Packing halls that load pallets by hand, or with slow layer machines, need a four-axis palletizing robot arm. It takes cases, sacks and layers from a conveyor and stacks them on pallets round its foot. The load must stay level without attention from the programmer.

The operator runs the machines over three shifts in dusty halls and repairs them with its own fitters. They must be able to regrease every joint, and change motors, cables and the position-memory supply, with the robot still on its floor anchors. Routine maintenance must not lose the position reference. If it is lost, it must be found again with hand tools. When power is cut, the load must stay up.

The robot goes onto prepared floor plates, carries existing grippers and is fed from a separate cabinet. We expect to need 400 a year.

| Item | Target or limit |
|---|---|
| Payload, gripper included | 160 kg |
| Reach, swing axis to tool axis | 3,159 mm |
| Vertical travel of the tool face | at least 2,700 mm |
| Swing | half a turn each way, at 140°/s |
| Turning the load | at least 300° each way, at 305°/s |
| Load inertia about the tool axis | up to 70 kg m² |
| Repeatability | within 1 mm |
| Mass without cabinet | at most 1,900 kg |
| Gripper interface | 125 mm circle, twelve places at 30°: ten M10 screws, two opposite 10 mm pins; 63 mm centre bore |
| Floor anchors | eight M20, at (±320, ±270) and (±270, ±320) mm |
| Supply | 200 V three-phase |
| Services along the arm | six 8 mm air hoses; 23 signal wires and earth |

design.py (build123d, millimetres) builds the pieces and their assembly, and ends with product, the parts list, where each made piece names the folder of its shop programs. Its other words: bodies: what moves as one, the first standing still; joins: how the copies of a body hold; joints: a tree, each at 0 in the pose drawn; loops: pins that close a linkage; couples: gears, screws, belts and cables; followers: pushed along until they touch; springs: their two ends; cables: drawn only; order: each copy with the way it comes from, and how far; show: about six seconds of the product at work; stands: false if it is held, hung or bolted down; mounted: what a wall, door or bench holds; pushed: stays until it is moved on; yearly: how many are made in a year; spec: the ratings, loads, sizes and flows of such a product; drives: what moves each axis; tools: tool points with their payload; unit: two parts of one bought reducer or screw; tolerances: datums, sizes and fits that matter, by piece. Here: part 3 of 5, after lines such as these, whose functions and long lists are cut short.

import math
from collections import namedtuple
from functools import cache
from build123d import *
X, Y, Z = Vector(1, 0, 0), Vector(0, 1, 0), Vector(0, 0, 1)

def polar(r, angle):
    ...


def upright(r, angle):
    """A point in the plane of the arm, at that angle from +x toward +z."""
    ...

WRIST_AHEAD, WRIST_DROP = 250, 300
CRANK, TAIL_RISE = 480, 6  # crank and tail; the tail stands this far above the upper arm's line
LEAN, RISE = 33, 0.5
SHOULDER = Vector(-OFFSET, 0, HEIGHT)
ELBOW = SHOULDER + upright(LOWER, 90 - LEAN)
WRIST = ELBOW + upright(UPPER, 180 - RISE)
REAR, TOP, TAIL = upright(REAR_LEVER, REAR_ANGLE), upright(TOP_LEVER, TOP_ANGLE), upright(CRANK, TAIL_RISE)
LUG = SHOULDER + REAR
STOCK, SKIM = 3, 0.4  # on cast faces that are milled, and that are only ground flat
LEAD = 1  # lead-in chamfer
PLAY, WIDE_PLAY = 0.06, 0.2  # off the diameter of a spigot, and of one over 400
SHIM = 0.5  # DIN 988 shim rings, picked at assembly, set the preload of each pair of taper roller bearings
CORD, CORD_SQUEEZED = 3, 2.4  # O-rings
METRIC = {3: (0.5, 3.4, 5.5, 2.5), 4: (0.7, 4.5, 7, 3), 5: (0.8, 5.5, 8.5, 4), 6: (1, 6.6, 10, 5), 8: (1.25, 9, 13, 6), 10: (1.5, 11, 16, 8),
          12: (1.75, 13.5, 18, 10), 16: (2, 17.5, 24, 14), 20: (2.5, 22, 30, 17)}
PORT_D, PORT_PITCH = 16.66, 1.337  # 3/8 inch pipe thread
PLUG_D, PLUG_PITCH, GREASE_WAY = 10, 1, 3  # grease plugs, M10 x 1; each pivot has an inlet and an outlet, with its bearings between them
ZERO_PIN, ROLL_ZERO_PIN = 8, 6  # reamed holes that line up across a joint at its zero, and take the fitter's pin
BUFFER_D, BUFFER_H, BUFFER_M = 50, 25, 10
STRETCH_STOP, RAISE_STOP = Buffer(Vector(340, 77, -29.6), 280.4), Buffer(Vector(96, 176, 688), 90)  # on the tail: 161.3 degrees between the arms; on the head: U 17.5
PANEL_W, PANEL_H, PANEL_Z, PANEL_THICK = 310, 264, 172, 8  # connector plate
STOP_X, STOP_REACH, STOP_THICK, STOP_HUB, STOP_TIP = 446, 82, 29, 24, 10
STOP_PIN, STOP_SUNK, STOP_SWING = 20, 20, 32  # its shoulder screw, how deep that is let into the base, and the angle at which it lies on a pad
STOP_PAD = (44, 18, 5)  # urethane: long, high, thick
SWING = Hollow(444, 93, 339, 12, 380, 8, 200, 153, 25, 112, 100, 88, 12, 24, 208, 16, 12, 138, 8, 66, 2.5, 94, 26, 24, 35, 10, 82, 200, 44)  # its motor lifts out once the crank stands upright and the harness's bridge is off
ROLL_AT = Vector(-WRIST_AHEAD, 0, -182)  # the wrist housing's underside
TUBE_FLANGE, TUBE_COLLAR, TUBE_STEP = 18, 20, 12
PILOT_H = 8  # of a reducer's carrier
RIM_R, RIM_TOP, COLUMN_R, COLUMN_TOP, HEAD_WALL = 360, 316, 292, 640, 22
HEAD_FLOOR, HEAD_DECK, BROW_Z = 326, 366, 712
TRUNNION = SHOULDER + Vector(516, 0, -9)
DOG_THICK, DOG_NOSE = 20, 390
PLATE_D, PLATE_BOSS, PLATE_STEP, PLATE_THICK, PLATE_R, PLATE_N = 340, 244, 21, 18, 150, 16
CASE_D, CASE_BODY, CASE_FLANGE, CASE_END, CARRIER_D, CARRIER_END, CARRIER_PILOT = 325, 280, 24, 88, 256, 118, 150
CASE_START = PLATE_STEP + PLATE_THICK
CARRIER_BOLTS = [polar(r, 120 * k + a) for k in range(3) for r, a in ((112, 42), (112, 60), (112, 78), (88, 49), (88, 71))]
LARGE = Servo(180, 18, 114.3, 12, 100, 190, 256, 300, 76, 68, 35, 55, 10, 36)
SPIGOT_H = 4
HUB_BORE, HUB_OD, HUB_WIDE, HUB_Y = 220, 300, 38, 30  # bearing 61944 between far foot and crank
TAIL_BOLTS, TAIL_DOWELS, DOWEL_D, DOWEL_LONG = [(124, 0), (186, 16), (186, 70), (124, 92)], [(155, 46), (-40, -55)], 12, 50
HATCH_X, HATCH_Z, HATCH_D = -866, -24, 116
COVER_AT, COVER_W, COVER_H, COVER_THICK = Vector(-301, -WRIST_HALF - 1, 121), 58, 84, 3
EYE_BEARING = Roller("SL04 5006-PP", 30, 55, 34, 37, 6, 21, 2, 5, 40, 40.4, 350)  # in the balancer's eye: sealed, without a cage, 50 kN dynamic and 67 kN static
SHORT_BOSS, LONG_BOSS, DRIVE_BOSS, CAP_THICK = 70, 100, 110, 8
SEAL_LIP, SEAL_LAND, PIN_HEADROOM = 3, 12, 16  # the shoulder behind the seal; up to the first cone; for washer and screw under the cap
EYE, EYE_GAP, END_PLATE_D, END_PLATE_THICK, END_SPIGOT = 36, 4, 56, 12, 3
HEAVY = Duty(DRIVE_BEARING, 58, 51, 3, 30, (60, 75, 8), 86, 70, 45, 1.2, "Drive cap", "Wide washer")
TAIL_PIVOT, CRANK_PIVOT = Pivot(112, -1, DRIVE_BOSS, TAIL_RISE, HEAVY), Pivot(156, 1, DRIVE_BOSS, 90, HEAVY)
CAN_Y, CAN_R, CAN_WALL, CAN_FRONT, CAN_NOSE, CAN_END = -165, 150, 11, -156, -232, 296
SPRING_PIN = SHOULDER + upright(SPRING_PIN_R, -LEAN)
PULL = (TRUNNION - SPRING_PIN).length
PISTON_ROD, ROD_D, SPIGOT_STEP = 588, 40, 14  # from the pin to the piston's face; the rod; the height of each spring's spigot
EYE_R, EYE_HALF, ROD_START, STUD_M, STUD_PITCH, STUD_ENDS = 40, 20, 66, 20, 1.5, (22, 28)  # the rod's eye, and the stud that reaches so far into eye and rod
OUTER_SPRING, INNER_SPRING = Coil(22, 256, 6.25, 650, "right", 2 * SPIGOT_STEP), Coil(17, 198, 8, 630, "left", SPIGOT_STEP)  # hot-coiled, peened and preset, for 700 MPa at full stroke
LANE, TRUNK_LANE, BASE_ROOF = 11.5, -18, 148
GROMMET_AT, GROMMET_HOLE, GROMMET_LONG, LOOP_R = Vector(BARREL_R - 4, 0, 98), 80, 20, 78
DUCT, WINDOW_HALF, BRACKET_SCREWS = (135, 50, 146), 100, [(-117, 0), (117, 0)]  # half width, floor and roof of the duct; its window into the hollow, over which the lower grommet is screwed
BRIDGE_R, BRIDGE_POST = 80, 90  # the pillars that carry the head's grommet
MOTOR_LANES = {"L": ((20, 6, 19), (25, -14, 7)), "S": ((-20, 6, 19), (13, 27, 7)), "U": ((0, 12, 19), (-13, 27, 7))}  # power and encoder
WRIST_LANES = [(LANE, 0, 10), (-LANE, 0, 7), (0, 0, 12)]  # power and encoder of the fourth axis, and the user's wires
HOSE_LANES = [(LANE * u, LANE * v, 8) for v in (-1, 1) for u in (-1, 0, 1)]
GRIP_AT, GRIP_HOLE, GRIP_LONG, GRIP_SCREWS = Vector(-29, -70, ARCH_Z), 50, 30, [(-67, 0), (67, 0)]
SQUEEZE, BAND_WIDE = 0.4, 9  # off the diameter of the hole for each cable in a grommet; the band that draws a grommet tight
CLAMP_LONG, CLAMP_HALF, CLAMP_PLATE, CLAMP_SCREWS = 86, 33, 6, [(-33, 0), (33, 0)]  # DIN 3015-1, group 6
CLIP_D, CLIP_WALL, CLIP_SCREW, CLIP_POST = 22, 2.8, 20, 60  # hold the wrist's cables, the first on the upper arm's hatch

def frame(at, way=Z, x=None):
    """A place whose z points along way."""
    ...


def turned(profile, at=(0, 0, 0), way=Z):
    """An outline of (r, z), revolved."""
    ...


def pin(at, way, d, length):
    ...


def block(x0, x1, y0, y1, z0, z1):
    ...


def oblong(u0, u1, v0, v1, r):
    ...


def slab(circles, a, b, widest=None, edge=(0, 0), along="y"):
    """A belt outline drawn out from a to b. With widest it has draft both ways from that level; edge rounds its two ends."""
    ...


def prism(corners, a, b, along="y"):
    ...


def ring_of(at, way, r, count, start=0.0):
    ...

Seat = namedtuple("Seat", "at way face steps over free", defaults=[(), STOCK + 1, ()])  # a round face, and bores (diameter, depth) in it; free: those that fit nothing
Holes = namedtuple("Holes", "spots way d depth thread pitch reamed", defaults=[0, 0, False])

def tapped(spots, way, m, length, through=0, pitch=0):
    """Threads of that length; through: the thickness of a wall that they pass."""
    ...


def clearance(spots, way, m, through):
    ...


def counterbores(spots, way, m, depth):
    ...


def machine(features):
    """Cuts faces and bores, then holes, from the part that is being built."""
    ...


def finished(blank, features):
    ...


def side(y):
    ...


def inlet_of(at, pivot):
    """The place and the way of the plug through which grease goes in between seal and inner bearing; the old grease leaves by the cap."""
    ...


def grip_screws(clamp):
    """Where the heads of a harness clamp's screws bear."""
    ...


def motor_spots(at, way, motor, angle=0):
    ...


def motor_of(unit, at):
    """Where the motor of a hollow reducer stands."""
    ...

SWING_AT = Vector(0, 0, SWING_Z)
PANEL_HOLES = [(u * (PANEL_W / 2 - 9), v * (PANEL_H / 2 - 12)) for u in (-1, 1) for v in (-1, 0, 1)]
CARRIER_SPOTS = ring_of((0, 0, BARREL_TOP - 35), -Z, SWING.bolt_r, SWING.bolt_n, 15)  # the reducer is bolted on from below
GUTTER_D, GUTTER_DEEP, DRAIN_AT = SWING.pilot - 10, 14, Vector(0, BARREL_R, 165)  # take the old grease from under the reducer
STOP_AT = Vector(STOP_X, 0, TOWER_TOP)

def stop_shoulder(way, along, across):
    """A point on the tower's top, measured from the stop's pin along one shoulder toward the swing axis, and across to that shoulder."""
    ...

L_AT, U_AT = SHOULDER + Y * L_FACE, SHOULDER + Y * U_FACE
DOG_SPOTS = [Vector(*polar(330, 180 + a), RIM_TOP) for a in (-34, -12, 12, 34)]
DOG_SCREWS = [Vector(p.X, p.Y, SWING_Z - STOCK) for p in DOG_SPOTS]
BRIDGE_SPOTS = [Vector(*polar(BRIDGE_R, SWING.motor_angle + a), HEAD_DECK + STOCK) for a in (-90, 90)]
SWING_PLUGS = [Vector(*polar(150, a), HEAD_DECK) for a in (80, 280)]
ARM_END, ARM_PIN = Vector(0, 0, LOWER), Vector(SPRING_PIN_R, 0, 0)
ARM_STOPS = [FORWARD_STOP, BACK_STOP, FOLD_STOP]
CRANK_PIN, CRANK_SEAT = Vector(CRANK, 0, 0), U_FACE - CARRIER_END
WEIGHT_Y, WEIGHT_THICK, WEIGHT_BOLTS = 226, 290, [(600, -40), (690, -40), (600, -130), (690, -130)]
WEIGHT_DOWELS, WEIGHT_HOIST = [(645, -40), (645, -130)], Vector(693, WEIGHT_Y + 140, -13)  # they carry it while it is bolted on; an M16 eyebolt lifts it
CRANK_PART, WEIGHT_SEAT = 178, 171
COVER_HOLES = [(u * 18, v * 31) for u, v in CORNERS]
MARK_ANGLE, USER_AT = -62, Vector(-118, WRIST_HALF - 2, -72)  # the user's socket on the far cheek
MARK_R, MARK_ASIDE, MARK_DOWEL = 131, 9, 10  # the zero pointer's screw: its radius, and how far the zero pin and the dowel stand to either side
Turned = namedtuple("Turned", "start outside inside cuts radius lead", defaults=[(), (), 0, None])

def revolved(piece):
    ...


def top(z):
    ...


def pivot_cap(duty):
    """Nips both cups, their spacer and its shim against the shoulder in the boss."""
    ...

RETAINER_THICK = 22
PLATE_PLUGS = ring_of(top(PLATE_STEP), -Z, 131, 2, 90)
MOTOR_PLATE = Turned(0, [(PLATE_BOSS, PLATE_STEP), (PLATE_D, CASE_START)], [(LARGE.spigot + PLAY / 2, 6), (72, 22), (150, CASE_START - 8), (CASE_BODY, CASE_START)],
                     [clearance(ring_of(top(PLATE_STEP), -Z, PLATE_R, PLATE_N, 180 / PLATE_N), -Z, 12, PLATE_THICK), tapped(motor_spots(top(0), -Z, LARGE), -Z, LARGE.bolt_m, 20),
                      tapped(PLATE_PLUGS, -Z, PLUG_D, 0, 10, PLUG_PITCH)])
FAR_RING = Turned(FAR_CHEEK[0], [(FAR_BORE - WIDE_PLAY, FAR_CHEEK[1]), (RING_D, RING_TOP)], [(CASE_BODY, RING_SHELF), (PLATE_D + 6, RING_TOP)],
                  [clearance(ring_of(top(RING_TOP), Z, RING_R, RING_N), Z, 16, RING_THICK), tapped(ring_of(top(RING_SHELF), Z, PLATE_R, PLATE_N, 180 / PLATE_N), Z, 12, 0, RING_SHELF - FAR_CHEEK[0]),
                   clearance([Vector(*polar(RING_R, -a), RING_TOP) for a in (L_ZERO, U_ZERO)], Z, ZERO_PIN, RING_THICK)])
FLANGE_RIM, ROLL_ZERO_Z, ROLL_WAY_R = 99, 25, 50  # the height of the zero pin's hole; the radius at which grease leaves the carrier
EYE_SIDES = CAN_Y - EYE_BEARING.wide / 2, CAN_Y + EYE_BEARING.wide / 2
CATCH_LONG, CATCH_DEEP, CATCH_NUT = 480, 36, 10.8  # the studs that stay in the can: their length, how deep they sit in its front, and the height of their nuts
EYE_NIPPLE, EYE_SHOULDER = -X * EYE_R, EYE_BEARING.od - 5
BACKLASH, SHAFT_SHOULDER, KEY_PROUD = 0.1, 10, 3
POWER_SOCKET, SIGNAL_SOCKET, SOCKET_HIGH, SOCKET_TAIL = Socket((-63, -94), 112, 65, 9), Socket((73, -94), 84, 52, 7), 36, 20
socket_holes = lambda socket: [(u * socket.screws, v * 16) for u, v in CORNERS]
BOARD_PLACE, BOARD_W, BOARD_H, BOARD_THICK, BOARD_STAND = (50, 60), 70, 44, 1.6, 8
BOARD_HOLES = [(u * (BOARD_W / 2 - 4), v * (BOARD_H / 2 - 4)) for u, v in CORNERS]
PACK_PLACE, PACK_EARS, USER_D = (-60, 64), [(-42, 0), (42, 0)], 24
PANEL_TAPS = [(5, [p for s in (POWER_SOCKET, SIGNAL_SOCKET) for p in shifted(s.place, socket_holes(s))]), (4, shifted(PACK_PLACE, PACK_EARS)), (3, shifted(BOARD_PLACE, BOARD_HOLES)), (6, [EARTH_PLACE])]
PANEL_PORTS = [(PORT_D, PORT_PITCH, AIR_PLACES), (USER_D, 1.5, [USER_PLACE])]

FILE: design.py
def panel_cuts():
    spots = lambda places: [Vector(u, v, PANEL_THICK) for u, v in places]
    return [clearance(spots(PANEL_HOLES), Z, 6, PANEL_THICK), *[tapped(spots(places), Z, m, 0, PANEL_THICK) for m, places in PANEL_TAPS],
            *[tapped(spots(places), Z, d, 0, PANEL_THICK, pitch) for d, pitch, places in PANEL_PORTS]]


def connector_blank():
    with BuildPart() as plate:
        with BuildSketch():
            RectangleRounded(PANEL_W, PANEL_H, 8)
            for socket in (POWER_SOCKET, SIGNAL_SOCKET):
                with Locations(socket.place):
                    RectangleRounded(socket.wide, SOCKET_HIGH, 3, mode=Mode.SUBTRACT)
        extrude(amount=PANEL_THICK)
    return plate.part


def make_connector_plate():
    return finished(connector_blank(), panel_cuts())


def make_wrist_cover():
    with BuildPart() as cover:
        with BuildSketch():
            RectangleRounded(COVER_W, COVER_H, 8)
            with Locations(*COVER_HOLES):
                Circle(METRIC[6][1] / 2, mode=Mode.SUBTRACT)
        extrude(amount=COVER_THICK)
    return cover.part


def make_hatch_cover():
    with BuildPart() as cover:
        with BuildSketch():
            Circle(HATCH_D / 2)
            with PolarLocations(49, 4, 45):
                Circle(METRIC[6][1] / 2, mode=Mode.SUBTRACT)
            with Locations((0, CLIP_SCREW)):
                Circle(METRIC[6][1] / 2, mode=Mode.SUBTRACT)
        extrude(amount=COVER_THICK)
    return cover.part


def make_harness_plate():
    """Bridges the opening in the lower arm's arch, and carries the trunk's grommet."""
    with BuildPart() as plate:
        with BuildSketch():
            RectangleRounded(156, 72, 10)
            Circle(GRIP_HOLE / 2, mode=Mode.SUBTRACT)
            with Locations(*GRIP_SCREWS):
                Circle(METRIC[6][1] / 2, mode=Mode.SUBTRACT)
        extrude(amount=COVER_THICK)
    return plate.part


def make_harness_bracket():
    """Carries the base's grommet over the duct's window, and comes out through the duct with the harness."""
    half, floor, roof = DUCT
    with BuildPart() as plate:
        with BuildSketch():
            RectangleRounded(2 * half - 14, roof - floor - 4, 16)
            Circle(GROMMET_HOLE / 2, mode=Mode.SUBTRACT)
            with Locations(*BRACKET_SCREWS):
                Circle(METRIC[6][1] / 2, mode=Mode.SUBTRACT)
        extrude(amount=COVER_THICK)
    return plate.part


def make_harness_bridge():
    """Stands on two pillars over the swing tube, and carries the head's grommet."""
    with BuildPart() as plate:
        with BuildSketch():
            RectangleRounded(SWING.bore + 22, 2 * BRIDGE_R + 22, 20)
            Circle(GROMMET_HOLE / 2, mode=Mode.SUBTRACT)
            with Locations((0, -BRIDGE_R), (0, BRIDGE_R)):
                Circle(METRIC[6][1] / 2, mode=Mode.SUBTRACT)
        extrude(amount=COVER_THICK)
    return plate.part


# Radii; half its angle, and half that of its nose. The nose's flanks are radial, so that they throw the lever over from either pad and cannot wedge it
DOG_IN, DOG_OUT, DOG_SPAN, DOG_TIP, DOG_BLEND = 310, 356, 44, 2, 16
DOG_CUTS = [tapped([Vector(p.X, p.Y, DOG_THICK) for p in DOG_SPOTS], Z, 12, 0, DOG_THICK)]


def dog_blank():
    with BuildPart() as dog:
        with BuildSketch() as plan:
            with BuildLine():
                CenterArc((0, 0), DOG_IN, 180 - DOG_SPAN, 2 * DOG_SPAN)
                for way in (-1, 1):
                    Line(polar(DOG_IN, 180 + way * DOG_SPAN), polar(DOG_OUT, 180 + way * DOG_SPAN))
                    CenterArc((0, 0), DOG_OUT, 180 + way * DOG_TIP, way * (DOG_SPAN - DOG_TIP))
                Polyline(polar(DOG_OUT, 180 - DOG_TIP), polar(DOG_NOSE, 180 - DOG_TIP), polar(DOG_NOSE, 180 + DOG_TIP), polar(DOG_OUT, 180 + DOG_TIP))
            make_face()
            fillet(plan.vertices().sort_by(Axis.X)[2:4], DOG_BLEND)
        extrude(amount=DOG_THICK)
    return dog.part


def make_swing_dog():
    return finished(dog_blank(), DOG_CUTS)


STOP_OUTLINE = [(0, 0, STOP_HUB), (STOP_TIP - STOP_REACH, 0, STOP_TIP)]
STOP_HOLE = Holes([top(STOP_THICK)], Z, STOP_PIN + 0.1, STOP_THICK + 1.5, reamed=True)
STOP_NIPPLE = Vector(STOP_HUB - 0.8, 0, STOP_THICK / 2)  # on a small flat, away from the dog


def make_stop_lever():
    """Swings aside, so that the head passes 180 degrees both ways before it is caught."""
    with BuildPart() as lever:
        add(slab(STOP_OUTLINE, 0, STOP_THICK, along="z"))
        machine([STOP_HOLE, Seat(STOP_NIPPLE, X, 12, (), 1.5), tapped([STOP_NIPPLE], X, 8, 7, 0, 1), Holes([STOP_NIPPLE - X * 10], X, GREASE_WAY, 4)])
    return lever.part


MARK_W, MARK_D, MARK_LONG, MARK_TOE = 20, 30, 100, 87  # the head of its screw stays 10 above the tool face
MARK_REACH, MARK_PIN_Z = MARK_R - FLANGE_RIM - 2, WRIST_DROP + ROLL_AT.Z - ROLL_ZERO_Z
MARK_OUTLINE = [(1 - MARK_W / 2, 1, 1), (MARK_W / 2 - 1, 1, 1), (MARK_W / 2 - 3, MARK_LONG - 3, 3), (1 - MARK_REACH, MARK_LONG - 1, 1), (1 - MARK_REACH, MARK_TOE + 1, 1),
                (-MARK_W / 2 - 10.5, MARK_TOE - 10.5, -10.5)]
MARK_CUTS = [*[clearance([top(z)], way, 8, MARK_LONG / 2) for z, way in ((0, -Z), (MARK_LONG, Z))], Holes([Y * MARK_DOWEL], -Z, 4, 9, reamed=True),
             Holes([Vector(MARK_W / 2, -MARK_ASIDE, MARK_PIN_Z)], X, ROLL_ZERO_PIN, MARK_W / 2 + MARK_REACH + 2, reamed=True)]


def make_zero_pointer():
    """Its toe reaches to the tool flange's rim; a pin through both sets the fourth axis to its zero."""
    with BuildPart() as pointer:
        add(slab(MARK_OUTLINE, -MARK_D / 2, MARK_D / 2))
        machine(MARK_CUTS)
    return pointer.part


def make_battery_board():
    with BuildPart() as board:
        with BuildSketch():
            Rectangle(BOARD_W, BOARD_H)
            with Locations(*BOARD_HOLES):
                Circle(1.6, mode=Mode.SUBTRACT)
        extrude(amount=BOARD_THICK)
    return board.part


def fitted(spring):
    return PISTON_ROD + spring.seat - PULL - CAN_FRONT


def coil(spring):
    """The two are wound of opposite hand, with closed and ground ends, and are shot-peened and preset: they pull 9.8 to 19.7 kN, over a range of 400 MPa."""
    with BuildPart() as part:
        Cylinder(spring.outer / 2, fitted(spring), align=(Align.CENTER, Align.CENTER, Align.MIN))
        Hole(spring.outer / 2 - spring.wire)
    return part.part


def make_outer_spring():
    return coil(OUTER_SPRING)


def make_inner_spring():
    return coil(INNER_SPRING)


# ---------------------------------------------------------------- bought: servo motors. z = 0 on the flange, the shaft toward -z, the sockets toward -y
def power_socket(motor):
    return Vector(0, -motor.flange / 2 - 14, motor.body + 14)


def encoder_socket(motor):
    return Vector(0, -motor.socket, motor.end - 18)


@cache
def make_motor_frame(motor):
    """Flange, stator and rear shield."""
    half, rotor, flute = motor.flange / 2, 0.27 * motor.flange, motor.bolt_r / math.sqrt(2) - motor.bolt_m - 1
    with BuildPart() as body:
        add(slab(oblong(-half, half, -half, half, half / 6), 0, motor.thick, along="z"))
        add(pin(top(-SPIGOT_H), Z, motor.spigot - PLAY / 2, SPIGOT_H))
        add(slab(oblong(1 - half, half - 1, 1 - half, half - 1, half / 5), motor.thick, motor.body - 12, edge=(0, 4), along="z"))
        add([slab(oblong(flute, 2 * half, flute, 2 * half, motor.bolt_m), motor.thick, motor.body, along="z").moved(Rot(0, 0, 90 * k)) for k in range(4)], mode=Mode.SUBTRACT)  # flutes for the key
        add(slab([(0, 0, half - 7)], motor.body - 13, motor.brake, edge=(0, 3), along="z"))  # brake housing
        add([block(-reach, reach, y - 1.5, y + 1.5, motor.body + 6, motor.brake - 4) for k in range(-5, 6) for y in [k * half / 12] for reach in [math.sqrt(half ** 2 - y ** 2)]])  # cooling fins
        add([block(-half * 0.42, half * 0.42, half - 3, half, motor.thick + 8, motor.body - 30).moved(Rot(0, 0, 90 * k)) for k in range(4)], mode=Mode.SUBTRACT)
        add(block(-motor.plug * 0.8, motor.plug * 0.8, -half - 14, 16 - half, motor.body - 22, motor.body + motor.plug + 10))
        add(pin(power_socket(motor), -Y, motor.plug, 12))
        add(turned([(0, -5), (motor.shaft / 2 + 4, -5), (motor.shaft / 2 + 4, motor.thick + 6), (rotor + 1, motor.thick + 6), (rotor + 1, motor.body - 14), (motor.shaft / 2 + 0.5, motor.body - 14),
                    (motor.shaft / 2 + 0.5, motor.body), (half * 0.72, motor.body), (half * 0.72, motor.brake - 6), (motor.shaft / 2, motor.brake - 6), (motor.shaft / 2, motor.end), (0, motor.end)]), mode=Mode.SUBTRACT)
        machine([clearance(motor_spots(top(motor.thick), Z, motor), Z, motor.bolt_m, motor.thick)])
    return body.part


@cache
def make_motor_rotor(motor):
    """Shaft with its key, magnet rotor, brake disc and code disc."""
    r, rotor, disc = motor.shaft / 2 - 0.01, 0.27 * motor.flange, 0.33 * motor.flange
    with BuildPart() as shaft:
        add(turned([(0, -motor.out), (r - 1, -motor.out), (r, 1 - motor.out), (r, -SHAFT_SHOULDER), (r + 3.9, -SHAFT_SHOULDER), (r + 3.9, motor.thick + 7), (rotor, motor.thick + 7), (rotor, motor.body - 15),
                    (r, motor.body - 15), (r, motor.body + 1), (disc, motor.body + 1), (disc, motor.body + 5), (6, motor.body + 5), (6, motor.brake + 12), (motor.cap / 3, motor.brake + 12),
                    (motor.cap / 3, motor.brake + 14), (0, motor.brake + 14)]))
        add(block(0, r + KEY_PROUD, 0.01 - motor.key / 2, motor.key / 2 - 0.01, 3 - motor.out, -SHAFT_SHOULDER - 3))
        add(pin(top(-motor.out), Z, motor.key, 24), mode=Mode.SUBTRACT)
    return shaft.part


@cache
def make_motor_brake(motor):
    return revolved(Turned(motor.body + 5.3, [(motor.flange * 0.72, motor.brake - 6)], [(motor.shaft + 6, motor.brake - 6)]))


@cache
def make_motor_encoder(motor):
    half = motor.cap / 2
    with BuildPart() as cap:
        add(slab(oblong(-half, half, -half - 4, half + 4, half / 2), motor.brake, motor.end, edge=(0, 6), along="z"))
        add(slab(oblong(-16, 16, 1 - motor.socket, 0, 4), motor.brake, motor.end - 4, along="z"))
        add(pin(encoder_socket(motor) + Y * 14, -Y, 18, 24))
        add(pin(top(motor.brake), Z, motor.cap * 0.75, 22), mode=Mode.SUBTRACT)
    return cap.part


POWER_PLUG_LONG, POWER_OUTLET, ENCODER_PLUG_LONG = 2.1, 0.75, 30  # the first two in thread diameters


@cache
def make_power_plug(motor):
    """z = 0 on the socket's shoulder; the cable leaves toward +y."""
    d = motor.plug
    with BuildPart() as plug:
        add(slab([(0, 0, d / 2 + 4)], 0, POWER_PLUG_LONG * d, edge=(0, 6), along="z"))
        add(pin(top(POWER_OUTLET * d), Y, 0.66 * d, d))
        add(pin(top(0), Z, d, 12), mode=Mode.SUBTRACT)
    return plug.part


@cache
def make_encoder_plug():
    return revolved(Turned(0, [(23, 14), (15, ENCODER_PLUG_LONG)], [(18, 10), (0, ENCODER_PLUG_LONG)]))


# ---------------------------------------------------------------- bought: cycloidal reducers
# Their fixed faces, the caps, and all threads that open into grease get liquid sealant, which isn't drawn
CRANKS_R, SPUR_R, SPUR_Z, INPUT_D, INPUT_END = 64, 50, (84, 100), 50, 102
CARRIER_SEAT = CARRIER_END - 60  # under its screws' heads
CASE_SUNK, CARRIER_SUNK = 13, 16  # screw heads in the hollow reducers
MAIN_HIGH, MAIN_WIDE = 4, 12  # the pair of main bearings, as a collar of the carrier in a groove of the case


def main_bearings(d, z, play=0):
    """The steps of that collar on a carrier of diameter d, with its middle at z; with play, those of the groove."""
    return [(d + play, z - (MAIN_WIDE + play) / 2), (d + 2 * MAIN_HIGH + play, z + (MAIN_WIDE + play) / 2)]


@cache
def make_shoulder_case():
    """z as on the motor plate."""
    steps = [(CASE_BODY - PLAY, CASE_START), (CASE_D, CASE_START + CASE_FLANGE), (CASE_BODY - PLAY, CASE_END)]
    bore = [*main_bearings(CARRIER_D, CASE_START + CASE_FLANGE / 2, 0.2), (CARRIER_D + 0.2, CASE_END)]
    return revolved(Turned(CASE_START - 6, steps, bore, [clearance(ring_of(top(CASE_START), -Z, PLATE_R, PLATE_N, 180 / PLATE_N), -Z, 12, CASE_FLANGE)]))


@cache
def make_shoulder_carrier():
    """The output, with its three crankshafts and their spur gears; the old grease leaves by the port in its middle."""
    start, bolts = CASE_START - 4, [Vector(u, v, CASE_START - 4) for u, v in CARRIER_BOLTS]
    steps = [*main_bearings(CARRIER_D, CASE_START + CASE_FLANGE / 2), (CARRIER_D, CARRIER_END), (CARRIER_PILOT - PLAY, CARRIER_END + PILOT_H)]
    with BuildPart() as carrier:
        add(revolved(Turned(start, steps, [(INPUT_D + 0.2, 68), (40, CARRIER_END - 2), (PLUG_D, CARRIER_END + PILOT_H)])))
        add([pin(p, Z, 2 * SPUR_R + 4, SPUR_Z[1] - SPUR_Z[0] + 4) for p in ring_of(top(SPUR_Z[0] - 2), Z, CRANKS_R, 3)], mode=Mode.SUBTRACT)
        add([pin(p, Z, 58, 10) for p in ring_of(top(start), Z, CRANKS_R, 3)], mode=Mode.SUBTRACT)
        add([pin(p, Z, 30, SPUR_Z[1] + 4 - start) for p in ring_of(top(start + 2), Z, CRANKS_R, 3)])
        add([pin(p, Z, 2 * SPUR_R, SPUR_Z[1] - SPUR_Z[0]) for p in ring_of(top(SPUR_Z[0]), Z, CRANKS_R, 3)])
        machine([*counterbores(bolts, -Z, 12, CARRIER_SEAT - start), clearance(bolts, -Z, 12, CARRIER_END - start)])
    return carrier.part


@cache
def make_shoulder_input():
    """A screw through its middle draws it against the shoulder of the motor's shaft."""
    with BuildPart() as gear:
        add(revolved(Turned(SHAFT_SHOULDER, [(INPUT_D, 64), (2 * (CRANKS_R - SPUR_R) - 0.4, INPUT_END)], [(LARGE.shaft, LARGE.out + 1), (METRIC[LARGE.key][1], INPUT_END)])))
        add(block(0, LARGE.shaft / 2 + KEY_PROUD + 0.3, -LARGE.key / 2, LARGE.key / 2, 0, LARGE.out), mode=Mode.SUBTRACT)
    return gear.part


def make_hollow_case(unit):
    """z = 0 on the housing that carries the motor, which stands above."""
    spots = ring_of(top(-unit.length), -Z, unit.case_r, unit.case_n, 7.5 if unit is SWING else 0)
    cuts = [clearance(spots, -Z, unit.case_m, unit.length)] + (counterbores(spots, -Z, unit.case_m, CASE_SUNK) if unit is SWING else [])
    bore = [*main_bearings(unit.carrier, -unit.length / 2, 0.2), (unit.carrier + 0.2, unit.spigot_h)]
    return revolved(Turned(-unit.length, [(unit.od, 0), (unit.spigot - PLAY, unit.spigot_h)], bore, cuts))


def carrier_bolts(unit, z):
    return ring_of(top(z), Z, unit.bolt_r, unit.bolt_n, 15)


def make_hollow_carrier(unit):
    """The swing's has threads in its output face; the flange's is bolted through. Three ways lead the grease from the cycloid stage out through its pilot."""
    bottom, floor, bolts = -unit.length - unit.proud, -0.6 * unit.length, carrier_bolts(unit, -2)
    cuts = [tapped(carrier_bolts(unit, bottom), -Z, unit.bolt_m, 30)] if unit is SWING else [*counterbores(bolts, Z, unit.bolt_m, CARRIER_SUNK - 2), clearance(bolts, Z, unit.bolt_m, -bottom)]
    way_r, way_d = (GUTTER_D / 2 - 6, 10) if unit is SWING else (ROLL_WAY_R, 6)
    cuts.append(Holes(ring_of(top(bottom - PILOT_H), -Z, way_r, 3, 10 - MARK_ANGLE), -Z, way_d, floor + 10 - bottom + PILOT_H))
    steps = [(unit.pilot - PLAY, bottom), *main_bearings(unit.carrier, -unit.length / 2), (unit.carrier, -2)]
    return revolved(Turned(bottom - PILOT_H, steps, [(unit.tube + 4, floor), (unit.sleeve + 10.2, floor + 8.4), (unit.sleeve + 0.2, -2)], cuts))


def make_hollow_input(unit):
    """The centre gear's sleeve; its collar runs in the carrier."""
    floor = -0.6 * unit.length
    with BuildPart() as sleeve:
        add(revolved(Turned(floor + 0.2, [(unit.sleeve + 10, floor + 8.2), (unit.sleeve, unit.seat), (unit.hub - PLAY / 2, unit.seat + 8)], [(unit.tube + 4, unit.seat + 8)])))
        add([pin(p, -Z, unit.wheel_m, 20) for p in ring_of(top(unit.seat), Z, unit.wheel_r, 6)], mode=Mode.SUBTRACT)
    return sleeve.part


# ---------------------------------------------------------------- bought: bearings, seals and fittings
STANDING = (Align.CENTER, Align.CENTER, Align.MIN)


@cache
def make_cup(b):
    """A taper roller bearing's outer ring, its back on z = 0."""
    slope = math.tan(math.radians(b.angle))
    with BuildPart() as ring:
        Cylinder(b.od / 2, b.cup, align=STANDING)
        fillet(ring.edges().filter_by(GeomType.CIRCLE).sort_by(Axis.Z)[0], b.outer_r)
        Cone(0.04 - b.apex * slope, 0.04 + (b.cup - b.apex) * slope, b.cup, align=STANDING, mode=Mode.SUBTRACT)
    return ring.part


@cache
def make_cone(b):
    """Its inner ring with rollers and cage."""
    half = math.radians(b.angle - b.lean)
    slope, long = math.tan(math.radians(b.lean) - half), 0.68 * b.cone
    low, high = b.wide - 0.87 * b.cone, b.wide - 0.19 * b.cone
    r_low, r_high = (low - b.apex) * slope + 0.05, (high - b.apex) * slope + 0.05
    cage, flare, rib = (b.bore + b.od) / 4 + 0.2 * b.roller, 0.41 * b.cone * math.tan(math.radians(b.lean)), 0.12 * b.roller
    with BuildPart() as ring:
        with Locations((0, 0, (low + high) / 2)):
            Cone(cage - flare, cage + flare, 0.82 * b.cone)
            Cone(cage - flare - rib, cage + flare - rib, 0.82 * b.cone, mode=Mode.SUBTRACT)
        with Locations(*[Rot(0, 0, 360 * k / b.rollers) * Pos(0, 0, b.apex) * Rot(0, b.lean, 0) * Pos(0, 0, b.reach) for k in range(b.rollers)]):
            Cone((b.reach - long / 2) * math.tan(half), (b.reach + long / 2) * math.tan(half), long)
        with BuildSketch(Plane.XZ):
            Polygon((b.bore / 2, b.wide - b.cone), (r_low + rib, b.wide - b.cone), (r_low + rib, low), (r_low, low), (r_high, high),
                    (r_high + 0.35 * b.roller, high), (r_high + 0.35 * b.roller, b.wide), (b.bore / 2, b.wide), align=None)
        revolve(axis=Axis.Z)
        fillet(ring.edges().filter_by(GeomType.CIRCLE).group_by(Axis.Z)[-1].sort_by(SortBy.RADIUS)[0], b.inner_r)
        fillet(ring.edges().filter_by(GeomType.CIRCLE).group_by(Axis.Z)[0].sort_by(SortBy.RADIUS)[0], b.outer_r)
    return ring.part


def make_roller_outer(b):
    """A cylindrical roller bearing's outer ring, with its ribs and seals."""
    return revolved(Turned(0, [(b.od, b.wide)], [(b.lip, b.rib - 0.04), (b.track + 2 * b.roller + 0.04, b.wide - b.rib + 0.04), (b.lip, b.wide)]))


def make_roller_inner(b):
    """Its inner ring and rollers. One row has a rib toward z = 0 only, and floats; two rows have a rib on each side."""
    r, track, shoulder, rib, long = b.bore / 2, b.track / 2 + 0.05, b.shoulder / 2, b.rib - 1, (b.wide - 2 * b.rib + 2) / b.rows - 2
    far = [(track, b.wide)] if b.rows == 1 else [(track, b.wide - rib), (shoulder, b.wide - rib), (shoulder, b.wide)]
    with BuildPart() as ring:
        add(turned([(r, LEAD), (r + LEAD, 0), (shoulder, 0), (shoulder, rib), (track, rib), *far, (r + LEAD, b.wide), (r, b.wide - LEAD)]))
        add([pin(p, Z, b.roller, long) for k in range(b.rows) for p in ring_of(top(b.rib + k * (long + 2)), Z, (b.track + b.roller) / 2, b.rollers)])
    return ring.part


HUB_TRACK, HUB_BALL, HUB_BALLS = (HUB_BORE + HUB_OD) / 4, 24, 22


def make_hub_outer():
    """The outer ring, with its two seals."""
    with BuildPart() as ring:
        add(revolved(Turned(0, [(HUB_OD, HUB_WIDE)], [(HUB_BORE + 24.4, 3), (HUB_OD - 24, HUB_WIDE - 3), (HUB_BORE + 24.4, HUB_WIDE)])))
        with Locations(top(HUB_WIDE / 2)):
            Torus(HUB_TRACK, HUB_BALL / 2 + 0.04, mode=Mode.SUBTRACT)
    return ring.part


def make_hub_inner():
    """The inner ring, with its balls."""
    with BuildPart() as ring:
        add(revolved(Turned(0, [(HUB_BORE + 24, HUB_WIDE)], [(HUB_BORE, HUB_WIDE)])))
        with Locations(*ring_of(top(HUB_WIDE / 2), Z, HUB_TRACK, HUB_BALLS, 5)):
            Sphere(HUB_BALL / 2)
    return ring.part


@cache
def make_seal(d, od, wide):
    """A rotary shaft seal, DIN 3760: the air side on z = 0."""
    r, h = d / 2, (od - d) / 2
    case = [(0.93, 0), (1, 0.1), (1, 0.9), (0.93, 1), (0.76, 1), (0.72, 0.95), (0.72, 0.28)]
    lip = [(0.3, 0.28), (0.25, 0.42), (0.3, 0.56), (0.4, 0.66), (0.36, 0.88), (0.23, 0.95), (0, 0.72), (0.2, 0.28), (0.22, 0)]
    return turned([(r + a * h, b * wide) for a, b in case] + [(r + a * wide, b * wide) for a, b in lip])


@cache
def make_bush(length):
    return turned([(20, 0), (22, 0), (22, length), (20, length)])


@cache
def make_shim(bore, od):
    return turned([(bore / 2, 0), (od / 2 - 0.1, 0), (od / 2 - 0.1, SHIM), (bore / 2, SHIM)])


def make_o_ring(bore):
    with BuildPart() as ring:
        Torus((bore + CORD) / 2, CORD / 2)
    return ring.part


@cache
def make_dowel(d, length):
    r, c = d / 2, d / 10
    return turned([(0, 0), (r - c, 0), (r, c), (r, length - c), (r - c, length), (0, length)])


def hexagon(across, a, b):
    return prism([polar(across / math.sqrt(3), 60 * k) for k in range(6)], a, b, "z")


@cache
def make_screw(m, length):
    """ISO 4762."""
    _, _, head, key = METRIC[m]
    with BuildPart() as screw:
        add(turned([(0, -length), (0.45 * m, -length), (m / 2, 0.05 * m - length), (m / 2, 0), (head / 2, 0), (head / 2, 0.9 * m), (head / 2 - 0.1 * m, m), (0, m)]))
        add(hexagon(key, 0.45 * m, m), mode=Mode.SUBTRACT)
    return screw.part


@cache
def make_plug(d, key):
    """DIN 906."""
    with BuildPart() as plug:
        add(pin(top(-7), Z, d, 8))
        add(hexagon(key, -3, 1), mode=Mode.SUBTRACT)
    return plug.part


@cache
def make_grease_nipple():
    """DIN 71412 A."""
    with BuildPart() as nipple:
        add([hexagon(9, 0, 3), turned([(0, -5.5), (4, -5.5), (4, 0), (3.2, 3), (2.2, 5.5), (3.25, 7.5), (3.25, 8.5), (2, 10), (0, 10)])])
    return nipple.part


def make_stop_screw():
    """ISO 7379; z = 0 on the base."""
    r, neck = STOP_PIN / 2, STOP_THICK + 1
    with BuildPart() as screw:
        add(turned([(0, -STOP_SUNK - 22), (8, -STOP_SUNK - 22), (8, -STOP_SUNK), (r, -STOP_SUNK), (r, neck), (15, neck), (15, neck + 14), (0, neck + 14)]))
        add(hexagon(10, neck + 7, neck + 14), mode=Mode.SUBTRACT)
    return screw.part


@cache
def make_stop_pad():
    """Its back on z = 0."""
    with BuildPart() as pad:
        Box(*STOP_PAD, align=STANDING)
    return pad.part


def make_rod_stud():
    """DIN 976-1, form B; z = 0 between eye and rod."""
    with BuildPart() as stud:
        add(pin(top(-STUD_ENDS[0]), Z, STUD_M, sum(STUD_ENDS)))
        chamfer(stud.edges().filter_by(GeomType.CIRCLE), LEAD)
    return stud.part


@cache
def make_catch_stud():
    """DIN 976-1, form B; z = 0 in the can's front."""
    with BuildPart() as rod:
        add(pin(top(0), Z, 12, CATCH_LONG))
        chamfer(rod.edges().filter_by(GeomType.CIRCLE), LEAD)
    return rod.part


@cache
def make_catch_nut():
    """ISO 4032; z = 0 toward the piston."""
    with BuildPart() as nut:
        add(hexagon(18, 0, CATCH_NUT))
        add(pin(top(0), Z, 12, CATCH_NUT), mode=Mode.SUBTRACT)
    return nut.part


@cache
def make_buffer():
    r = BUFFER_D / 2
    return turned([(0, -15), (BUFFER_M / 2, -15), (BUFFER_M / 2, 0), (r, 0), (r, 3), (r - 1, BUFFER_H - 2), (r - 3, BUFFER_H), (0, BUFFER_H)])


@cache
def make_air_union(out, tail):
    """A 3/8 inch port with its plug; the hose is pushed in from -z."""
    with BuildPart() as union:
        add([pin(top(-tail), Z, PORT_D, tail), hexagon(19, 0, 9), pin(top(9), Z, 16, out - 21), hexagon(19, out - 12, out)])
        add([pin(top(-tail), Z, 8, tail + out - 10), hexagon(8, out - 5, out)], mode=Mode.SUBTRACT)
    return union.part


@cache
def make_user_socket():
    with BuildPart() as socket:
        add([pin(top(-16), Z, USER_D, 16), hexagon(30, 0, 5), slab([(0, 0, 15)], 5, 26, edge=(0, 2), along="z")])
    return socket.part


@cache
def make_panel_socket(size):
    w, h, holes = size.wide / 2, SOCKET_HIGH / 2, socket_holes(size)
    with BuildPart() as socket:
        add(slab(oblong(-size.screws - 5, size.screws + 5, -22, 22, 5), 0, 4, along="z"))
        add([slab(oblong(-w - 2, w + 2, -h - 2, h + 2, 5), 4, 28, along="z"), slab(oblong(1 - w, w - 1, 1 - h, h - 1, 4), -SOCKET_TAIL, 0, along="z")])
        add(slab(oblong(2 - w, w - 2, 2 - h, h - 2, 3), 12, 28, along="z"), mode=Mode.SUBTRACT)
        add([pin((11 * (u - size.pins // 2), 9 * v, 12), Z, 2.5, 12) for u in range(size.pins) for v in (-1, 0, 1)])
        machine([clearance([Vector(u, v, 4) for u, v in holes], Z, 5, 4)])
    return socket.part


def make_battery_pack():
    with BuildPart() as pack:
        add([slab(oblong(-48, 48, -8, 8, 4), 0, 3, along="z"), slab(oblong(-34, 34, -28, 28, 6), 0, 20, edge=(0, 4), along="z")])
        machine([clearance([Vector(u, v, 3) for u, v in PACK_EARS], Z, 4, 3)])
    return pack.part


def grommet(hole, length, lanes):
    """z = 0 under its lip; each cable has its own hole, which grips it."""
    r = hole / 2 + SQUEEZE
    with BuildPart() as rubber:
        add(turned([(0, -4), (r + 5, -4), (r + 5, 0), (r, 0), (r, length - 2), (r - 2, length), (0, length)]))
        add([pin((u, v, -4), Z, d - SQUEEZE, length + 4) for u, v, d in lanes], mode=Mode.SUBTRACT)
    return rubber.part


@cache
def make_base_grommet():
    lanes = [lane for pair in MOTOR_LANES.values() for lane in pair] + [(u, v + TRUNK_LANE, d) for u, v, d in WRIST_LANES + HOSE_LANES]
    return grommet(GROMMET_HOLE, GROMMET_LONG, [(u, -v, d) for u, v, d in lanes])


@cache
def make_trunk_grommet():
    return grommet(GRIP_HOLE, GRIP_LONG, [(u, -v, d) for u, v, d in WRIST_LANES + HOSE_LANES])


@cache
def make_band(d):
    """A worm-drive clamp, DIN 3017, drawn tight on a grommet's neck."""
    with BuildPart() as band:
        add([pin(top(0), Z, d + 1.6, BAND_WIDE), block(d / 2, d / 2 + 10, -9, 9, 0, BAND_WIDE), pin((d / 2 + 5.5, 9, BAND_WIDE / 2), Y, 7, 7)])
        add(pin(top(0), Z, d, BAND_WIDE), mode=Mode.SUBTRACT)
    return band.part


@cache
def make_clamp_half():
    """Its back on z = 0; the bundle runs along y. A gap is left between two halves, so that their screws squeeze the grommet."""
    with BuildPart() as half:
        Box(CLAMP_LONG, GRIP_LONG, CLAMP_HALF - 0.5, align=STANDING)
        add([pin((0, -GRIP_LONG, CLAMP_HALF), Y, GRIP_HOLE, 2 * GRIP_LONG), *[pin((u, v, 0), Z, 7, CLAMP_HALF) for u, v in CLAMP_SCREWS]], mode=Mode.SUBTRACT)
    return half.part


@cache
def make_clamp_plate():
    with BuildPart() as plate:
        Box(CLAMP_LONG, GRIP_LONG, CLAMP_PLATE, align=STANDING)
        with Locations(*CLAMP_SCREWS):
            Hole(3)
    return plate.part


@cache
def make_harness_clip():
    """The bundle runs along y."""
    r = CLIP_D / 2 + CLIP_WALL
    with BuildPart() as clip:
        add([pin((0, -7.5, r), Y, 2 * r, 15), slab(oblong(-2, CLIP_SCREW + 7, -7.5, 7.5, 2), 0, 2.2, along="z")])
        add([pin((0, -7.5, r), Y, CLIP_D, 15), pin((CLIP_SCREW, 0, 0), Z, 6.4, 2.2)], mode=Mode.SUBTRACT)
    return clip.part


def make_clip_post():
    with BuildPart() as post:
        add(hexagon(10, 0, CLIP_POST))
        add([pin(top(0), Z, 6, 14), pin(top(CLIP_POST), -Z, 6, 14)], mode=Mode.SUBTRACT)
    return post.part


LUG_BARREL = Vector(0, 24, 4)  # where the earth wire leaves its terminal


def make_earth_terminal():
    with BuildPart() as terminal:
        add([slab([(0, 0, 6), (0, 13, 3.6)], 0, 1.2, along="z"), pin(LUG_BARREL, -Y, 7.8, 12)])
        add([pin(top(0), Z, 6.4, 1.2), pin(LUG_BARREL, -Y, 6, 7)], mode=Mode.SUBTRACT)
    return terminal.part


@cache
def make_standoff(m, across, length, stud, socket):
    with BuildPart() as post:
        add([hexagon(across, 0, length), pin(top(-stud), Z, m, stud)])
        add(pin(top(length - socket), Z, m, socket), mode=Mode.SUBTRACT)
    return post.part


# ---------------------------------------------------------------- where everything sits
CAN_TILT = math.degrees(math.atan2((TRUNNION - SPRING_PIN).Z, (TRUNNION - SPRING_PIN).X))
CRANK_AT = SHOULDER + upright(CRANK, TAIL_RISE - RISE)
POSE = {"base": Location(), "head": Location(), "lower arm": Location(SHOULDER, (0, LEAN, 0)), "upper arm": Location(ELBOW, (0, RISE, 0)), "crank": Location(SHOULDER, (0, RISE - TAIL_RISE, 0)),
        "drive rod": Location(CRANK_AT, (0, LEAN, 0)), "rear rod": Location(LUG, (0, LEAN, 0)), "link": Location(ELBOW), "top rod": Location(ELBOW + TOP, (0, RISE, 0)), "wrist": Location(WRIST),
        "can": Location(TRUNNION + Y * CAN_Y, (0, -CAN_TILT, 0)), "piston": Location(SPRING_PIN + Y * CAN_Y, (0, -CAN_TILT, 0))}
Copy = namedtuple("Copy", "name piece body job place")
COPIES, JOINS = [], []


def fit(piece, body, job, *places):
    """Lists copies of a piece, on the body that carries them, under the job that puts them in."""
    first = sum(c.piece == piece for c in COPIES) + 1
    COPIES.extend(Copy(f"{piece}-{first + k}", piece, body, job, place) for k, place in enumerate(places))
    return COPIES[-1].name


def screws(m, length, body, job, pose, spots, way=Z):
    fit(f"Screw M{m}x{length}", body, job, *[pose * frame(p, way) for p in spots])


def pressed(*pair):
    JOINS.append([*pair, "press"])


def places(piece):
    return [c.place for c in COPIES if c.piece == piece]


def along(place, way=Z):
    """A direction of that place, in the product's frame."""
    return (place * Pos(way)).position - place.position


def put(job, way=Z, travel=120):
    names = [c.name for c in COPIES if c.job == job] or ["@" + job]
    return {"put": names, "from": [round(v, 5) for v in way], "travel": travel}


def put_round(job, *moves):
    return {"put": put(job)["put"], "path": [[round(v, 3) for v in move] for move in moves]}


def group(name, *steps):
    return {"group": name, "steps": [{"put": steps[0]["put"]}, *steps[1:]]}


def station(body, at, way):
    """A point of a cable's way and its direction there, given in the body's own frame."""
    return body, (POSE[body] * Pos(at)).position, along(POSE[body], Vector(way).normalized())


def ending(body, place):
    """Where a cable enters the back of a plug."""
    return body, place.position, along(place, -Z)


def bundled(stations, u, v):
    """One cable's lane in a bundle that doesn't twist, from the head's grommet on."""
    across, before, lane = LANES_ACROSS, stations[0][2], []
    for body, at, way in stations:
        across, before = across - (before + way) * across.dot(way) / (1 + before.dot(way)), way
        lane.append((body, at + across * u + way.cross(across) * v, way))
    return lane

def grommet_at(at, way, stations, k):
    """A grommet's place, turned to the lanes of the bundle at its station k."""
    return frame(at, way, bundled(stations, 1, 0)[k][1] - stations[k][1])


def fit_bearing(bearing, job, place, housing, shaft):
    """housing and shaft: (body, copy). The cone is pressed on; gives the cup."""
    cup = fit(f"Bearing {bearing.name} cup", housing[0], job, place)
    pressed(fit(f"Bearing {bearing.name} cone", shaft[0], job, place), shaft[1])
    return cup


def fit_seal(size, job, place, body, housing):
    pressed(fit("Seal %dx%dx%d" % size, body, job, place), housing)


def fit_cap(piece, steps, body, job, place, m, length, shim=""):
    if shim:
        fit(f"Shim {shim}", body, job + " shim", place * Pos(0, 0, steps.start - SHIM))
    fit(piece, body, job, place)
    screws(m, length, body, job + " screws", place, steps.cuts[0].spots)
    plugs = [place * Pos(p) for holes in steps.cuts if holes.thread and holes.thread[0] == PLUG_D for p in holes.spots]
    fit("Grease plug", body, job + " screws", *plugs)
    return [put(job + part, along(place), travel) for part, travel in ((" shim", 120), ("", 120 if piece == "Elbow ring" else 40), (" screws", 40)) if shim or part != " shim"]


def fit_plug(body, job, at, way):
    place = POSE[body] * frame(at, way)
    fit("Grease plug", body, job, place)
    return put(job, along(place), 20)


def fit_grommet(piece, name, body, place, plate, band_place):
    """A grommet in its plate, and behind the plate the band that draws it tight on its cables. Gives the steps that put both on."""
    rubber = fit(piece, body, f"{name} grommet", place)
    pressed(rubber, plate)
    JOINS.append([fit(piece.replace("grommet", "band"), body, f"{name} band", band_place * Pos(0, 0, COVER_THICK)), rubber, "clamp"])
    return [put(f"{name} grommet", along(place, -Z), 40), put(f"{name} band", along(place), 40)]


def fit_clamp(name, body, clamp, stations, k):
    """Two halves and their tapped plate round a grommet, at station k of the trunk. Gives their group."""
    place, (_, at, way) = POSE[body] * frame(clamp.at, Y, clamp.across), stations[k]
    rubber = fit("Trunk grommet", body, f"{name} grommet", grommet_at(at, -way, stations, k))
    for label, half in (("lower", place), ("upper", place * frame(top(2 * CLAMP_HALF), -Z))):
        JOINS.append([fit("Clamp half", body, f"{name} {label}", half), rubber, "clamp"])
    fit("Clamp plate", body, f"{name} plate", place * Pos(0, 0, 2 * CLAMP_HALF))
    screws(6, 90, body, f"{name} screws", POSE[body], grip_screws(clamp), -Y)
    return group(f"{name} set", *[put(f"{name} {job}", Y, 60) for job in ("lower", "grommet", "upper", "plate")])


def fit_clip(name, body, place):
    fit("Harness clip", body, name, place)
    screws(6, 12, body, f"{name} screw", place, [Vector(CLIP_SCREW, 0, 2.2)])
    return [put(job, along(place), 140) for job in (name, f"{name} screw")]


def fit_motor(motor, name, body, place, key=0):
    """A motor on its flange. Gives the steps that screw it on and plug it in."""
    size = "Large" if motor is LARGE else "Small"
    for part in ("frame", "brake", "encoder"):
        fit(f"{size} motor {part}", body, f"{name} motor", place)
    fit(f"{size} motor rotor", f"{name} rotor", f"{name} motor", place * Rot(0, 0, key))
    screws(motor.bolt_m, 35 if motor is LARGE else 25, body, f"{name} motor screws", place, motor_spots(top(motor.thick), Z, motor))
    power, encoder = place * frame(power_socket(motor), -Y, -X if motor is LARGE else Z), place * frame(encoder_socket(motor), -Y)
    fit(f"{size} power plug", body, f"{name} plugs", power)
    fit("Encoder plug", body, f"{name} plugs", encoder)
    OUTLETS[name] = power * frame((0, motor.plug, POWER_OUTLET * motor.plug), Y), encoder * Pos(0, 0, ENCODER_PLUG_LONG)
    return [put(f"{name} motor screws", along(place), 900), put_round(f"{name} plugs", along(place, -Y) * 14, along(place) * 700)]


def fit_hollow(unit, motor, name, title, at, housing, output, seat, wheel_screw):
    """A hollow reducer with its wheel, and the motor with its pinion; seat: the copy that holds the guard tube."""
    place, bottom = Location(at), -unit.length - unit.proud
    for part, body in (("case", housing), ("carrier", output), ("input", f"{name} gear")):
        fit(f"{title} reducer {part}", body, f"{name} reducer", place)
    floor = place * Pos(0, 0, bottom - PILOT_H - TUBE_FLANGE)
    pressed(fit(f"{title} tube", output, f"{name} tube", floor), seat)
    fit(f"O-ring {unit.tube + TUBE_STEP + 1}", output, f"{name} O-ring", floor * Pos(0, 0, CORD_SQUEEZED / 2))
    turn = (unit.motor_angle + 180 / unit.teeth) % (360 / unit.teeth) - 180 / unit.teeth
    key = unit.motor_angle + 180 + 180 / unit.pinion + turn * unit.teeth / unit.pinion  # so that the teeth mesh
    fit(f"{title} wheel", f"{name} gear", f"{name} wheel", place * Pos(0, 0, unit.seat))
    screws(unit.wheel_m, wheel_screw, f"{name} gear", f"{name} wheel screws", place, ring_of(top(unit.seat + unit.face), Z, unit.wheel_r, 6))
    turned_by = unit.motor_angle + (270 if unit is SWING else 0)  # the sockets face inward and rearward
    shaft = Location(motor_of(unit, at) + Z * (unit.seat - 2 - unit.motor_z), (0, 0, key))
    fixing = fit_motor(motor, name, housing, Location(motor_of(unit, at), (0, 0, turned_by)), key - turned_by)
    washer_piece, thick = ("Large washer", 5) if motor is LARGE else ("Small washer", 4)
    fit(f"{title} pinion", f"{name} rotor", f"{name} pinion", shaft)
    fit(washer_piece, f"{name} rotor", f"{name} washer", shaft * frame(top(0), -Z))
    screws(motor.key, 25, f"{name} rotor", f"{name} pinion screw", shaft, [top(-thick)], -Z)
    return [group(f"{name} drive", put(f"{name} motor"), *[put(f"{name} {job}", -Z, 60) for job in ("pinion", "washer", "pinion screw")]), put(f"{name} drive", Z, 900), *fixing]


def fit_shoulder(name, at, output):
    """Grease goes in at the motor plate, and out through the middle of the carrier."""
    inward, out = frame(at, -side(at.Y)), side(at.Y)
    turn = (POSE[output] * frame(Y * at.Y, out))
    spots = [(turn * Pos(u, v, -CARRIER_SEAT)).position for u, v in CARRIER_BOLTS]
    fit("Shoulder reducer case", "head", f"{name} reducer", inward)
    fit("Shoulder reducer carrier", output, f"{name} reducer", turn * Rot(180, 0, 0))
    fit("Grease plug", output, f"{name} outlet", turn * Rot(180, 0, 0) * Pos(0, 0, CARRIER_END + PILOT_H))
    fit("Shoulder reducer input", f"{name} rotor", f"{name} input", inward)
    screws(LARGE.key, 65, f"{name} rotor", f"{name} input screw", inward, [top(INPUT_END)])
    screws(12, 80, output, f"{name} carrier screws", Location(), spots, out)
    plate = fit("Motor plate", "head", f"{name} plate", inward)
    fit_seal((50, 72, 8), f"{name} seal", inward * Pos(0, 0, 14), "head", plate)
    screws(12, 60, "head", f"{name} plate screws", inward, MOTOR_PLATE.cuts[0].spots, -Z)
    fit("Grease plug", "head", f"{name} plate screws", *[inward * frame(p, -Z) for p in PLATE_PLUGS])
    hang = 0 if at.Y < 0 else 180  # the sockets hang down
    fixing = fit_motor(LARGE, name, "head", frame(at, out) * Rot(0, 0, hang), -hang)
    return [group(f"{name} unit", put(f"{name} reducer"), put(f"{name} outlet", -out, 30)),
            group(f"{name} drive", put(f"{name} motor"), put(f"{name} input", -out, 60), put(f"{name} input screw", -out, 80)),
            *[put(f"{name} {job}", out, travel) for job, travel in (("unit", 140), ("carrier screws", 100), ("plate", 70), ("seal", 30), ("plate screws", 70), ("drive", 130))], *fixing]


def fit_pivot(name, at, pivot, boss, shaft, size):
    """boss and shaft: (body, copy). The seal, two bearings with their cups pressed in, the washer that draws their cones together, the cap, and the grease inlet's plug."""
    duty, bearing, washer_at = pivot.duty, pivot.duty.bearing, pivot.length - PIN_HEADROOM
    place = POSE[boss[0]] * frame(at + Y * pivot.y, Y * pivot.way)
    fit_seal(duty.seal, f"{name} seal", place * Pos(0, 0, SEAL_LIP), *boss)
    pressed(fit_bearing(bearing, f"{name} inner", place * frame(top(SEAL_LAND + bearing.wide), -Z), boss, shaft), boss[1])
    fit(f"{size} spacer", boss[0], f"{name} spacer", place * Pos(0, 0, SEAL_LAND + bearing.wide))
    fit(f"Shim {duty.shim}x{bearing.od}", boss[0], f"{name} cup shim", place * Pos(0, 0, washer_at - bearing.wide - SHIM))
    pressed(fit_bearing(bearing, f"{name} outer", place * Pos(0, 0, washer_at - bearing.wide), boss, shaft), boss[1])
    fit("Shim 10x16", shaft[0], f"{name} shim", place * Pos(0, 0, washer_at - SHIM))
    fit(duty.washer, shaft[0], f"{name} washer", place * Pos(0, 0, washer_at))
    screws(10, 25, shaft[0], f"{name} washer screw", place, [top(washer_at + 5)])
    stack = [put(f"{name} {job}", along(place), pivot.length) for job in ("seal", "inner", "spacer", "cup shim", "outer", "shim", "washer", "washer screw")]
    return [*stack, *fit_cap(duty.cap, pivot_cap(duty), boss[0], f"{name} cap", place * Pos(0, 0, pivot.length), 6, 20), fit_plug(boss[0], f"{name} inlet", *inlet_of(at, pivot))]


def fit_rod_end(name, at, pivot, boss, rod):
    """boss: (body, copy). The pin is clamped in the rod's eye and turns in the boss."""
    place, way = POSE[boss[0]] * frame(at + Y * pivot.y, Y * pivot.way), Y * pivot.way
    size = "Drive" if pivot.duty is HEAVY else "Long" if pivot.length == LONG_BOSS else "Short"
    seal, *stack = fit_pivot(name, at, pivot, boss, (rod, fit(f"{size} pin", rod, f"{name} pin", place)), size)
    end = place * frame(top(-EYE_GAP - EYE), -Z)
    fit("Drive plate" if pivot.duty is HEAVY else "End plate", rod, f"{name} plate", end)
    screws(12, 40, rod, f"{name} screw", end, [top(END_PLATE_THICK)])
    return [seal, put(f"{name} pin", way, pivot.length + 45), *stack, put(f"{name} plate", -way, 15), put(f"{name} screw", -way, 35)]


def fit_shaft(name, title, at, housing, arm):
    """A shaft that is pressed into the upper arm up to its collar, and its spacer on the near side. Gives the shaft, and the steps."""
    shaft = "upper arm", fit(f"{title} shaft", "upper arm", f"{name} shaft", POSE[housing] * frame(at, Y))
    pressed(shaft[1], arm)
    fit(f"{title} spacer", "upper arm", f"{name} spacer", POSE[housing] * frame(at, -Y))
    return shaft, [put(f"{name} shaft", Y, 440), put(f"{name} spacer", -Y, 200)]


def fit_buffer(body, job, buffer):
    place = POSE[body] * frame(buffer.at, upright(1, buffer.angle), Y)
    fit("Buffer", body, job, place)
    return put(job, along(place), 20)


def fit_dowels(body, job, spots, y, seat):
    for x, z in spots:
        pressed(fit("Dowel", body, job, POSE[body] * frame((x, y - DOWEL_LONG / 2, z), Y)), seat)


OUTLETS, AT = {}, Location()
base, head = fit("Base", "base", "base", AT), fit("Head", "head", "head", AT)
lower, crank = fit("Lower arm", "lower arm", "lower arm", POSE["lower arm"]), fit("Crank", "crank", "crank", POSE["crank"])
upper, link, wrist = fit("Upper arm", "upper arm", "upper arm", POSE["upper arm"]), fit("Elbow link", "link", "link", POSE["link"]), fit("Wrist housing", "wrist", "wrist", POSE["wrist"])
tail, can = fit("Tail lever", "upper arm", "tail", POSE["upper arm"]), fit("Balancer can", "can", "can", POSE["can"])
for rod in ("Drive rod", "Rear rod", "Top rod"):
    fit(rod, rod.lower(), rod.lower(), POSE[rod.lower()])

# Swing axis
swing_drive = fit_hollow(SWING, LARGE, "S", "Swing", SWING_AT, "head", "base", base, 40)
screws(SWING.bolt_m, 60, "base", "S carrier screws", AT, CARRIER_SPOTS, -Z)
screws(SWING.case_m, 100, "head", "S case screws", AT, ring_of(SWING_AT + Z * (CASE_SUNK - SWING.length), -Z, SWING.case_r, SWING.case_n, 7.5), -Z)
fit("Grease plug", "head", "S grease plugs", *[Pos(p + Z * STOCK) for p in SWING_PLUGS])
fit("Drain plug", "base", "drain", frame(DRAIN_AT, Y))
fit_seal((100, 120, 12), "S seal", frame(top(HEAD_DECK), -Z), "head", head)
fit("Swing dog", "head", "dog", Pos(0, 0, RIM_TOP))
screws(12, 55, "head", "dog screws", AT, DOG_SCREWS, -Z)
fit("Stop lever", "stop", "stop", Pos(STOP_AT))
fit("Stop screw", "base", "stop screw", Pos(STOP_AT))
fit("Grease nipple", "stop", "stop nipple", Pos(STOP_AT) * frame(STOP_NIPPLE, X))
for way in (-1, 1):
    back = stop_shoulder(way, 42, STOP_HUB + STOP_PAD[2])
    pad = frame(back + Z * (STOP_PAD[1] / 2 + 1), stop_shoulder(way, 42, 0) - back, stop_shoulder(way, 1, 0) - STOP_AT)
    JOINS.append([fit("Stop pad", "base", "stop pads", pad), base, "glue"])
fit("Bridge post", "head", "bridge posts", *map(Pos, BRIDGE_SPOTS))
bridge = Location(top(BRIDGE_SPOTS[0].Z + BRIDGE_POST), (0, 0, SWING.motor_angle - 180))
LANES_ACROSS = along(bridge, X)
TUBE_MOUTH, BRIDGE_TOP = BASE_ROOF - 5, bridge.position.Z + COVER_THICK
LOOP_AT = Vector(-LOOP_R, LOOP_R, TUBE_MOUTH - LOOP_R)
SWING_LOOP = [station("base", GROMMET_AT + X * (GROMMET_LONG + 16), -X), station("base", GROMMET_AT - X * 8, -X), station("base", (134, 22, 90), (*polar(1, 145), -0.1)),
              *[station("base", LOOP_AT + Vector(*polar(LOOP_R, a)), polar(1, a + 90)) for a in range(54, 271, 54)],
              *[station("base", Vector(-LOOP_R, 0, TUBE_MOUTH) + upright(LOOP_R, a), upright(1, a + 90)) for a in (-45, 0)], station("head", top(BRIDGE_TOP - GROMMET_LONG), Z), station("head", top(BRIDGE_TOP + 4), Z)]
on_bridge, bracket = frame(top(BRIDGE_TOP), -Z, LANES_ACROSS), frame(GROMMET_AT, X)
head_grommet = fit_grommet("Base grommet", "head", "head", on_bridge, fit("Harness bridge", "head", "bridge", bridge), on_bridge)
screws(6, 12, "head", "bridge screws", AT, [Vector(p.X, p.Y, BRIDGE_TOP) for p in BRIDGE_SPOTS])
base_grommet = fit_grommet("Base grommet", "base", "base", grommet_at(GROMMET_AT, X, SWING_LOOP[::-1], -1), fit("Harness bracket", "base", "bracket", bracket), bracket)
screws(6, 12, "base", "bracket screws", bracket, [Vector(u, v, COVER_THICK) for u, v in BRACKET_SCREWS])
ORDER = [group("swing unit", put("S reducer"), put("S wheel"), put("S wheel screws")),
         group("head set", put("head"), put("S seal", -Z), put("swing unit", -Z), put("S case screws", -Z), put("S grease plugs", Z, 900), put("dog", -X, 60), put("dog screws", -Z, 50)),
         group("pedestal", put("base"), put("drain", Y, 30), put("stop pads"), put("S O-ring"), put("S tube"), put("head set", Z, 220), put("S carrier screws", -Z, 240)),
         group("bridge set", put("bridge"), *head_grommet), group("bracket set", put("bracket"), *base_grommet),
         {"put": ["@pedestal"]}, put("bracket set", X, 260), put("bracket screws", X, 260), *[put(job, Z, 900) for job in ("bridge posts", "bridge set", "bridge screws")], *swing_drive, put("stop"), put("stop nipple", X, 20), put("stop screw"), fit_buffer("head", "head buffer", RAISE_STOP)]

# Shoulder: the lower arm's far foot runs on the crank's stub
hub = POSE["crank"] * frame(Y * HUB_Y, Y)
fit("Hub bearing outer", "lower arm", "hub bearing", hub)  # a push fit that floats along its seat, since the two reducers place arm and crank
fit("Hub bearing inner", "crank", "hub bearing", hub)
fit("Hub retainer", "crank", "retainer", hub * Rot(180, 0, 0))
screws(12, 30, "crank", "retainer screws", hub * Rot(180, 0, 0), ring_of(top(RETAINER_THICK - 13), Z, 60, 6))
spring_pin, eye = POSE["lower arm"] * frame(ARM_PIN, Y), POSE["piston"] * frame(top(0), X, -Z)
pressed(fit("Balancer pin", "lower arm", "spring pin", spring_pin), lower)
in_eye = eye * frame(-Y * EYE_BEARING.wide / 2, Y)
fit("Eye bearing inner", "lower arm", "eye bearing", in_eye)
pressed(fit("Eye bearing outer", "piston", "eye bearing", in_eye), fit("Rod eye", "piston", "eye", eye))
fit("Grease nipple", "piston", "eye nipple", eye * frame(EYE_NIPPLE, -X))
fit("Rod stud", "piston", "stud", eye * Pos(0, 0, ROD_START))
fit("Eye washer", "lower arm", "spring washer", spring_pin * Pos(0, 0, EYE_SIDES[1]))
screws(10, 25, "lower arm", "spring screw", spring_pin, [top(EYE_SIDES[1] + 5)])
fit("Far ring", "head", "ring", frame(SHOULDER, Y))
screws(16, 55, "head", "ring screws", frame(SHOULDER, Y), FAR_RING.cuts[0].spots)
fit("Counterweight", "crank", "weight", POSE["crank"])
fit_dowels("crank", "weight dowels", WEIGHT_DOWELS, WEIGHT_Y, crank)
screws(20, 65, "crank", "weight screws", POSE["crank"], [Vector(x, WEIGHT_SEAT + 22, z) for x, z in WEIGHT_BOLTS], -Y)
rod_way = along(eye)
shoulder = [group("crank set", put("crank"), put("hub bearing", -Y, 50), put("retainer", -Y, 30), put("retainer screws", -Y, 40), put("weight dowels", Y), put("weight", Y), put("weight screws", -Y),
                  put("drive rod", -Y), *fit_rod_end("crank end", CRANK_PIN, CRANK_PIVOT, ("crank", crank), "drive rod")),
            group("eye set", put("eye"), put("eye bearing", -Y, 50), put("eye nipple", along(eye, -X), 20), put("stud", rod_way, 30)),
            group("arm set", put("lower arm"), put("spring pin", -Y), put("eye set", Y, 40), put("spring washer", Y, 20), put_round("spring screw", Y * 45, along(POSE["lower arm"], X) * 150),
                  *[fit_buffer("lower arm", f"arm buffer {k}", buffer) for k, buffer in enumerate(ARM_STOPS)], put("crank set", Y, 200)),
            put("arm set", Z, 600), *fit_shoulder("L", L_AT, "lower arm"), put("ring", Y, 70), put("ring screws", Y, 70), *fit_shoulder("U", U_AT, "crank")]
